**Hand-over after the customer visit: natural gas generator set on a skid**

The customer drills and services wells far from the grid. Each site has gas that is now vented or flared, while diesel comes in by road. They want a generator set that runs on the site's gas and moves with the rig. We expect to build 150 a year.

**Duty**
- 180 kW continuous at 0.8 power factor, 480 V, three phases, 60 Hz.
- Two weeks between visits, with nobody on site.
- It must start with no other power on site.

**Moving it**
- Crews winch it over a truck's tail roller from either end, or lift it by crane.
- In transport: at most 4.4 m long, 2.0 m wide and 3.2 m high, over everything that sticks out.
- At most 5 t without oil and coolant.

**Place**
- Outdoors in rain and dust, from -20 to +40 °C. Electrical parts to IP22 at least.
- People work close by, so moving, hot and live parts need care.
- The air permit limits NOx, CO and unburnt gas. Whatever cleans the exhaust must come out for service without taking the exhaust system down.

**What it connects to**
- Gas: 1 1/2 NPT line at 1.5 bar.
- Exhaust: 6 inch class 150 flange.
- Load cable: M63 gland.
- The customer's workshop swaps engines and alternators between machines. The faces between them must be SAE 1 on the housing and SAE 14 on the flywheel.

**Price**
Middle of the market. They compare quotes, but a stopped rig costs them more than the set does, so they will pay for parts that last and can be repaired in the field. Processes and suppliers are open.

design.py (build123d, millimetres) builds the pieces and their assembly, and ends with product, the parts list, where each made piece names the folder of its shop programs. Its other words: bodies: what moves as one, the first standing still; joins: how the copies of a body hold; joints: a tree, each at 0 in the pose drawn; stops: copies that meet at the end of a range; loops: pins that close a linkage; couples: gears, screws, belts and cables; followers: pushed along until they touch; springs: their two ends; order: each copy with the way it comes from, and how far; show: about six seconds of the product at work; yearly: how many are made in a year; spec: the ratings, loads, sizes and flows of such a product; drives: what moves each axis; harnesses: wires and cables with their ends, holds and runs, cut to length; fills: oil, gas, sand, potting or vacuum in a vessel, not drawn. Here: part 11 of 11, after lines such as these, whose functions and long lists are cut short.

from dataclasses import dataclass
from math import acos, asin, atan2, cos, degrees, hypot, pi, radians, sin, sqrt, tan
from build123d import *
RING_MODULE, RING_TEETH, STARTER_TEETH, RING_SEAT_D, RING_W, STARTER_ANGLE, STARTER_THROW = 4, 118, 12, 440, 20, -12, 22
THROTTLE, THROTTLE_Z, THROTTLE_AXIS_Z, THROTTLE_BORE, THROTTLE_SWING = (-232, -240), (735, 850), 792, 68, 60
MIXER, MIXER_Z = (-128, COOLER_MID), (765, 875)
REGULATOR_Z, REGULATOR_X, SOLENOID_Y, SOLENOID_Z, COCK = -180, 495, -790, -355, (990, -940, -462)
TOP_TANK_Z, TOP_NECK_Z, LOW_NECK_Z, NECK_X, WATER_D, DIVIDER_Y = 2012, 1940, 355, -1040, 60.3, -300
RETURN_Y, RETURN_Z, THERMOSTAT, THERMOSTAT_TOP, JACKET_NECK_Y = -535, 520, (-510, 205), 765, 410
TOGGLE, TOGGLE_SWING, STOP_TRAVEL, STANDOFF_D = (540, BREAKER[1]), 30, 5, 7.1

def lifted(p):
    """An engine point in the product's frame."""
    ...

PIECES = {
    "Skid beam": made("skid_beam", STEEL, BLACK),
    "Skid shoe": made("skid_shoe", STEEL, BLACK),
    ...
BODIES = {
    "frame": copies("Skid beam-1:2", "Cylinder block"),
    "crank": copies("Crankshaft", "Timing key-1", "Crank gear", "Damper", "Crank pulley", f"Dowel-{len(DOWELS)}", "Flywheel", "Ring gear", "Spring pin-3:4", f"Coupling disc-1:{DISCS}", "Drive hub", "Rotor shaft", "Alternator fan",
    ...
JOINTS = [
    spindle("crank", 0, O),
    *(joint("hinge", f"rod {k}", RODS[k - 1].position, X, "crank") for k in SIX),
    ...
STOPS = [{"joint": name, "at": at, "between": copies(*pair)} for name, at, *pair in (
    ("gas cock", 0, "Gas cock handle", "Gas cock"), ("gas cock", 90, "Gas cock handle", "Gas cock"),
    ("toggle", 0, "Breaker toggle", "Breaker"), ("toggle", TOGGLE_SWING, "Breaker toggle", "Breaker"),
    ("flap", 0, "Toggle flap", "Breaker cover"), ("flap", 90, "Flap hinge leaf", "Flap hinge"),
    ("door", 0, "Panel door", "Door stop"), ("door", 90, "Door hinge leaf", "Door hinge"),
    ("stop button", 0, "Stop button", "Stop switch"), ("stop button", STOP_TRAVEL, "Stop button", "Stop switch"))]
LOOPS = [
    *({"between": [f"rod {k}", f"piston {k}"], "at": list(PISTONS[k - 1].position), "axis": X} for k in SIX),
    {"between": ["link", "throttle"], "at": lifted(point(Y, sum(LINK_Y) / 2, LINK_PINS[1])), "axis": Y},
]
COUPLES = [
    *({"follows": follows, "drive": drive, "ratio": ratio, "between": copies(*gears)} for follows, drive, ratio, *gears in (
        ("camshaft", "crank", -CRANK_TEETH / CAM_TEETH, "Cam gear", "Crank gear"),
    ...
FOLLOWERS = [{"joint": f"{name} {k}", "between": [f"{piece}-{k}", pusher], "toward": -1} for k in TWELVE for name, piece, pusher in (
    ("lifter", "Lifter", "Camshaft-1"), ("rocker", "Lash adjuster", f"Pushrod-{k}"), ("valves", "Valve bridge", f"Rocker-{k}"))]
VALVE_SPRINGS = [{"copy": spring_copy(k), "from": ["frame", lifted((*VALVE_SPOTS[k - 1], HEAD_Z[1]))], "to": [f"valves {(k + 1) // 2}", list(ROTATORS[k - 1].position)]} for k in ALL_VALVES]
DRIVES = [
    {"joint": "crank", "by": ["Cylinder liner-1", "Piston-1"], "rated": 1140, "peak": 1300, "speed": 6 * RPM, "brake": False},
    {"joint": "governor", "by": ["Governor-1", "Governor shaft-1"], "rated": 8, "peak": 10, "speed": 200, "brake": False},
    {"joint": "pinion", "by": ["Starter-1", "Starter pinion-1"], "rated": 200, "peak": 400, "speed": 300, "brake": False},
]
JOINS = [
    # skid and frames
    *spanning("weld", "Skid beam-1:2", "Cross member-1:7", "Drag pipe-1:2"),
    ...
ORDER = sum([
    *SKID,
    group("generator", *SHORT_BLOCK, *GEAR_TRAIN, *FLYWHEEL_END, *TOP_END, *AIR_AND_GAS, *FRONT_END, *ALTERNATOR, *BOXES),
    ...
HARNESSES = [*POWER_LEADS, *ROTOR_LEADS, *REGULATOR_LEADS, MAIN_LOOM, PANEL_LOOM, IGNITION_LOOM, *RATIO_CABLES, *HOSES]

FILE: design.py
FILLS = [
    {"in": "Oil pan-1", "of": "mineral oil", "litres": 29}, {"in": "Oil tank shell-1", "of": "mineral oil", "litres": 50},
    {"in": "Bottom tank-1", "of": "water", "litres": 14}, {"in": "Top tank-1", "of": "water", "litres": 17},  # half of it is glycol, and it also fills core, pipes and jackets
]
SHOW = [
    {"move": {"pinion": STARTER_THROW, "latch": 90, "flap": 90}, "seconds": 0.6},
    {"move": {"pinion": 0, "governor": THROTTLE_SWING, "door": 90, "toggle": TOGGLE_SWING}, "seconds": 1},
    {"move": {"crank": 720, "turbo": 2880}, "seconds": 4, "steady": True},
    {"move": {"stop button": STOP_TRAVEL, "toggle": 0, "governor": 0, "gas cock": 90}, "seconds": 0.6},
]
SPEC = {
    "size": [3950, None, 2860],
    "grams": 4500000,
    "volts": 480, "amps": 301, "hz": 60, "watts": 200000, "ka": 2.5, "watts_lost": 15000, "cooling": "IC01", "ip": "IP22",
    "mates": [["Flywheel housing-1", "SAE housing 1"], ["Adaptor-1", "SAE adaptor 1"], ["Flywheel-1", "SAE flywheel 14"], ["Coupling disc-1", "SAE disc 14"], ["Load bar-1", "bar end 30"],
              ["Breaker box-1", "gland hole M63"], ["Panel door-1", "22 mm hole"], ["Device rail-1", "DIN rail"], ["Relay-1", "DIN foot"], ["Battery-1", "battery post +"], ["Battery-1", "battery post -"]],
    "flows": [
        {"of": "natural gas", "bar": 2, "in": lifted((COCK[0] + 50, *COCK[1:])), "out": lifted((*MIXER, MIXER_Z[1] - 10)), "bore": 20},
        {"of": "water", "bar": 1, "in": (NECK_X - 20, JACKET_NECK_Y, LOW_NECK_Z), "out": (NECK_X - 20, THERMOSTAT[1], TOP_NECK_Z)},
    ],
    "loads": [{"joint": "crank", "newton_metres": 1140}],
}

product = {
    "name": "Natural gas generator set, 200 kW, on an oilfield skid",
    "yearly": 150,
    "pieces": PIECES,
    "bodies": BODIES,
    "joins": JOINS,
    "joints": JOINTS,
    "stops": STOPS,
    "loops": LOOPS,
    "couples": COUPLES,
    "followers": FOLLOWERS,
    "springs": VALVE_SPRINGS,
    "drives": DRIVES,
    "harnesses": HARNESSES,
    "fills": FILLS,
    "order": ORDER,
    "show": SHOW,
    "spec": SPEC,
}
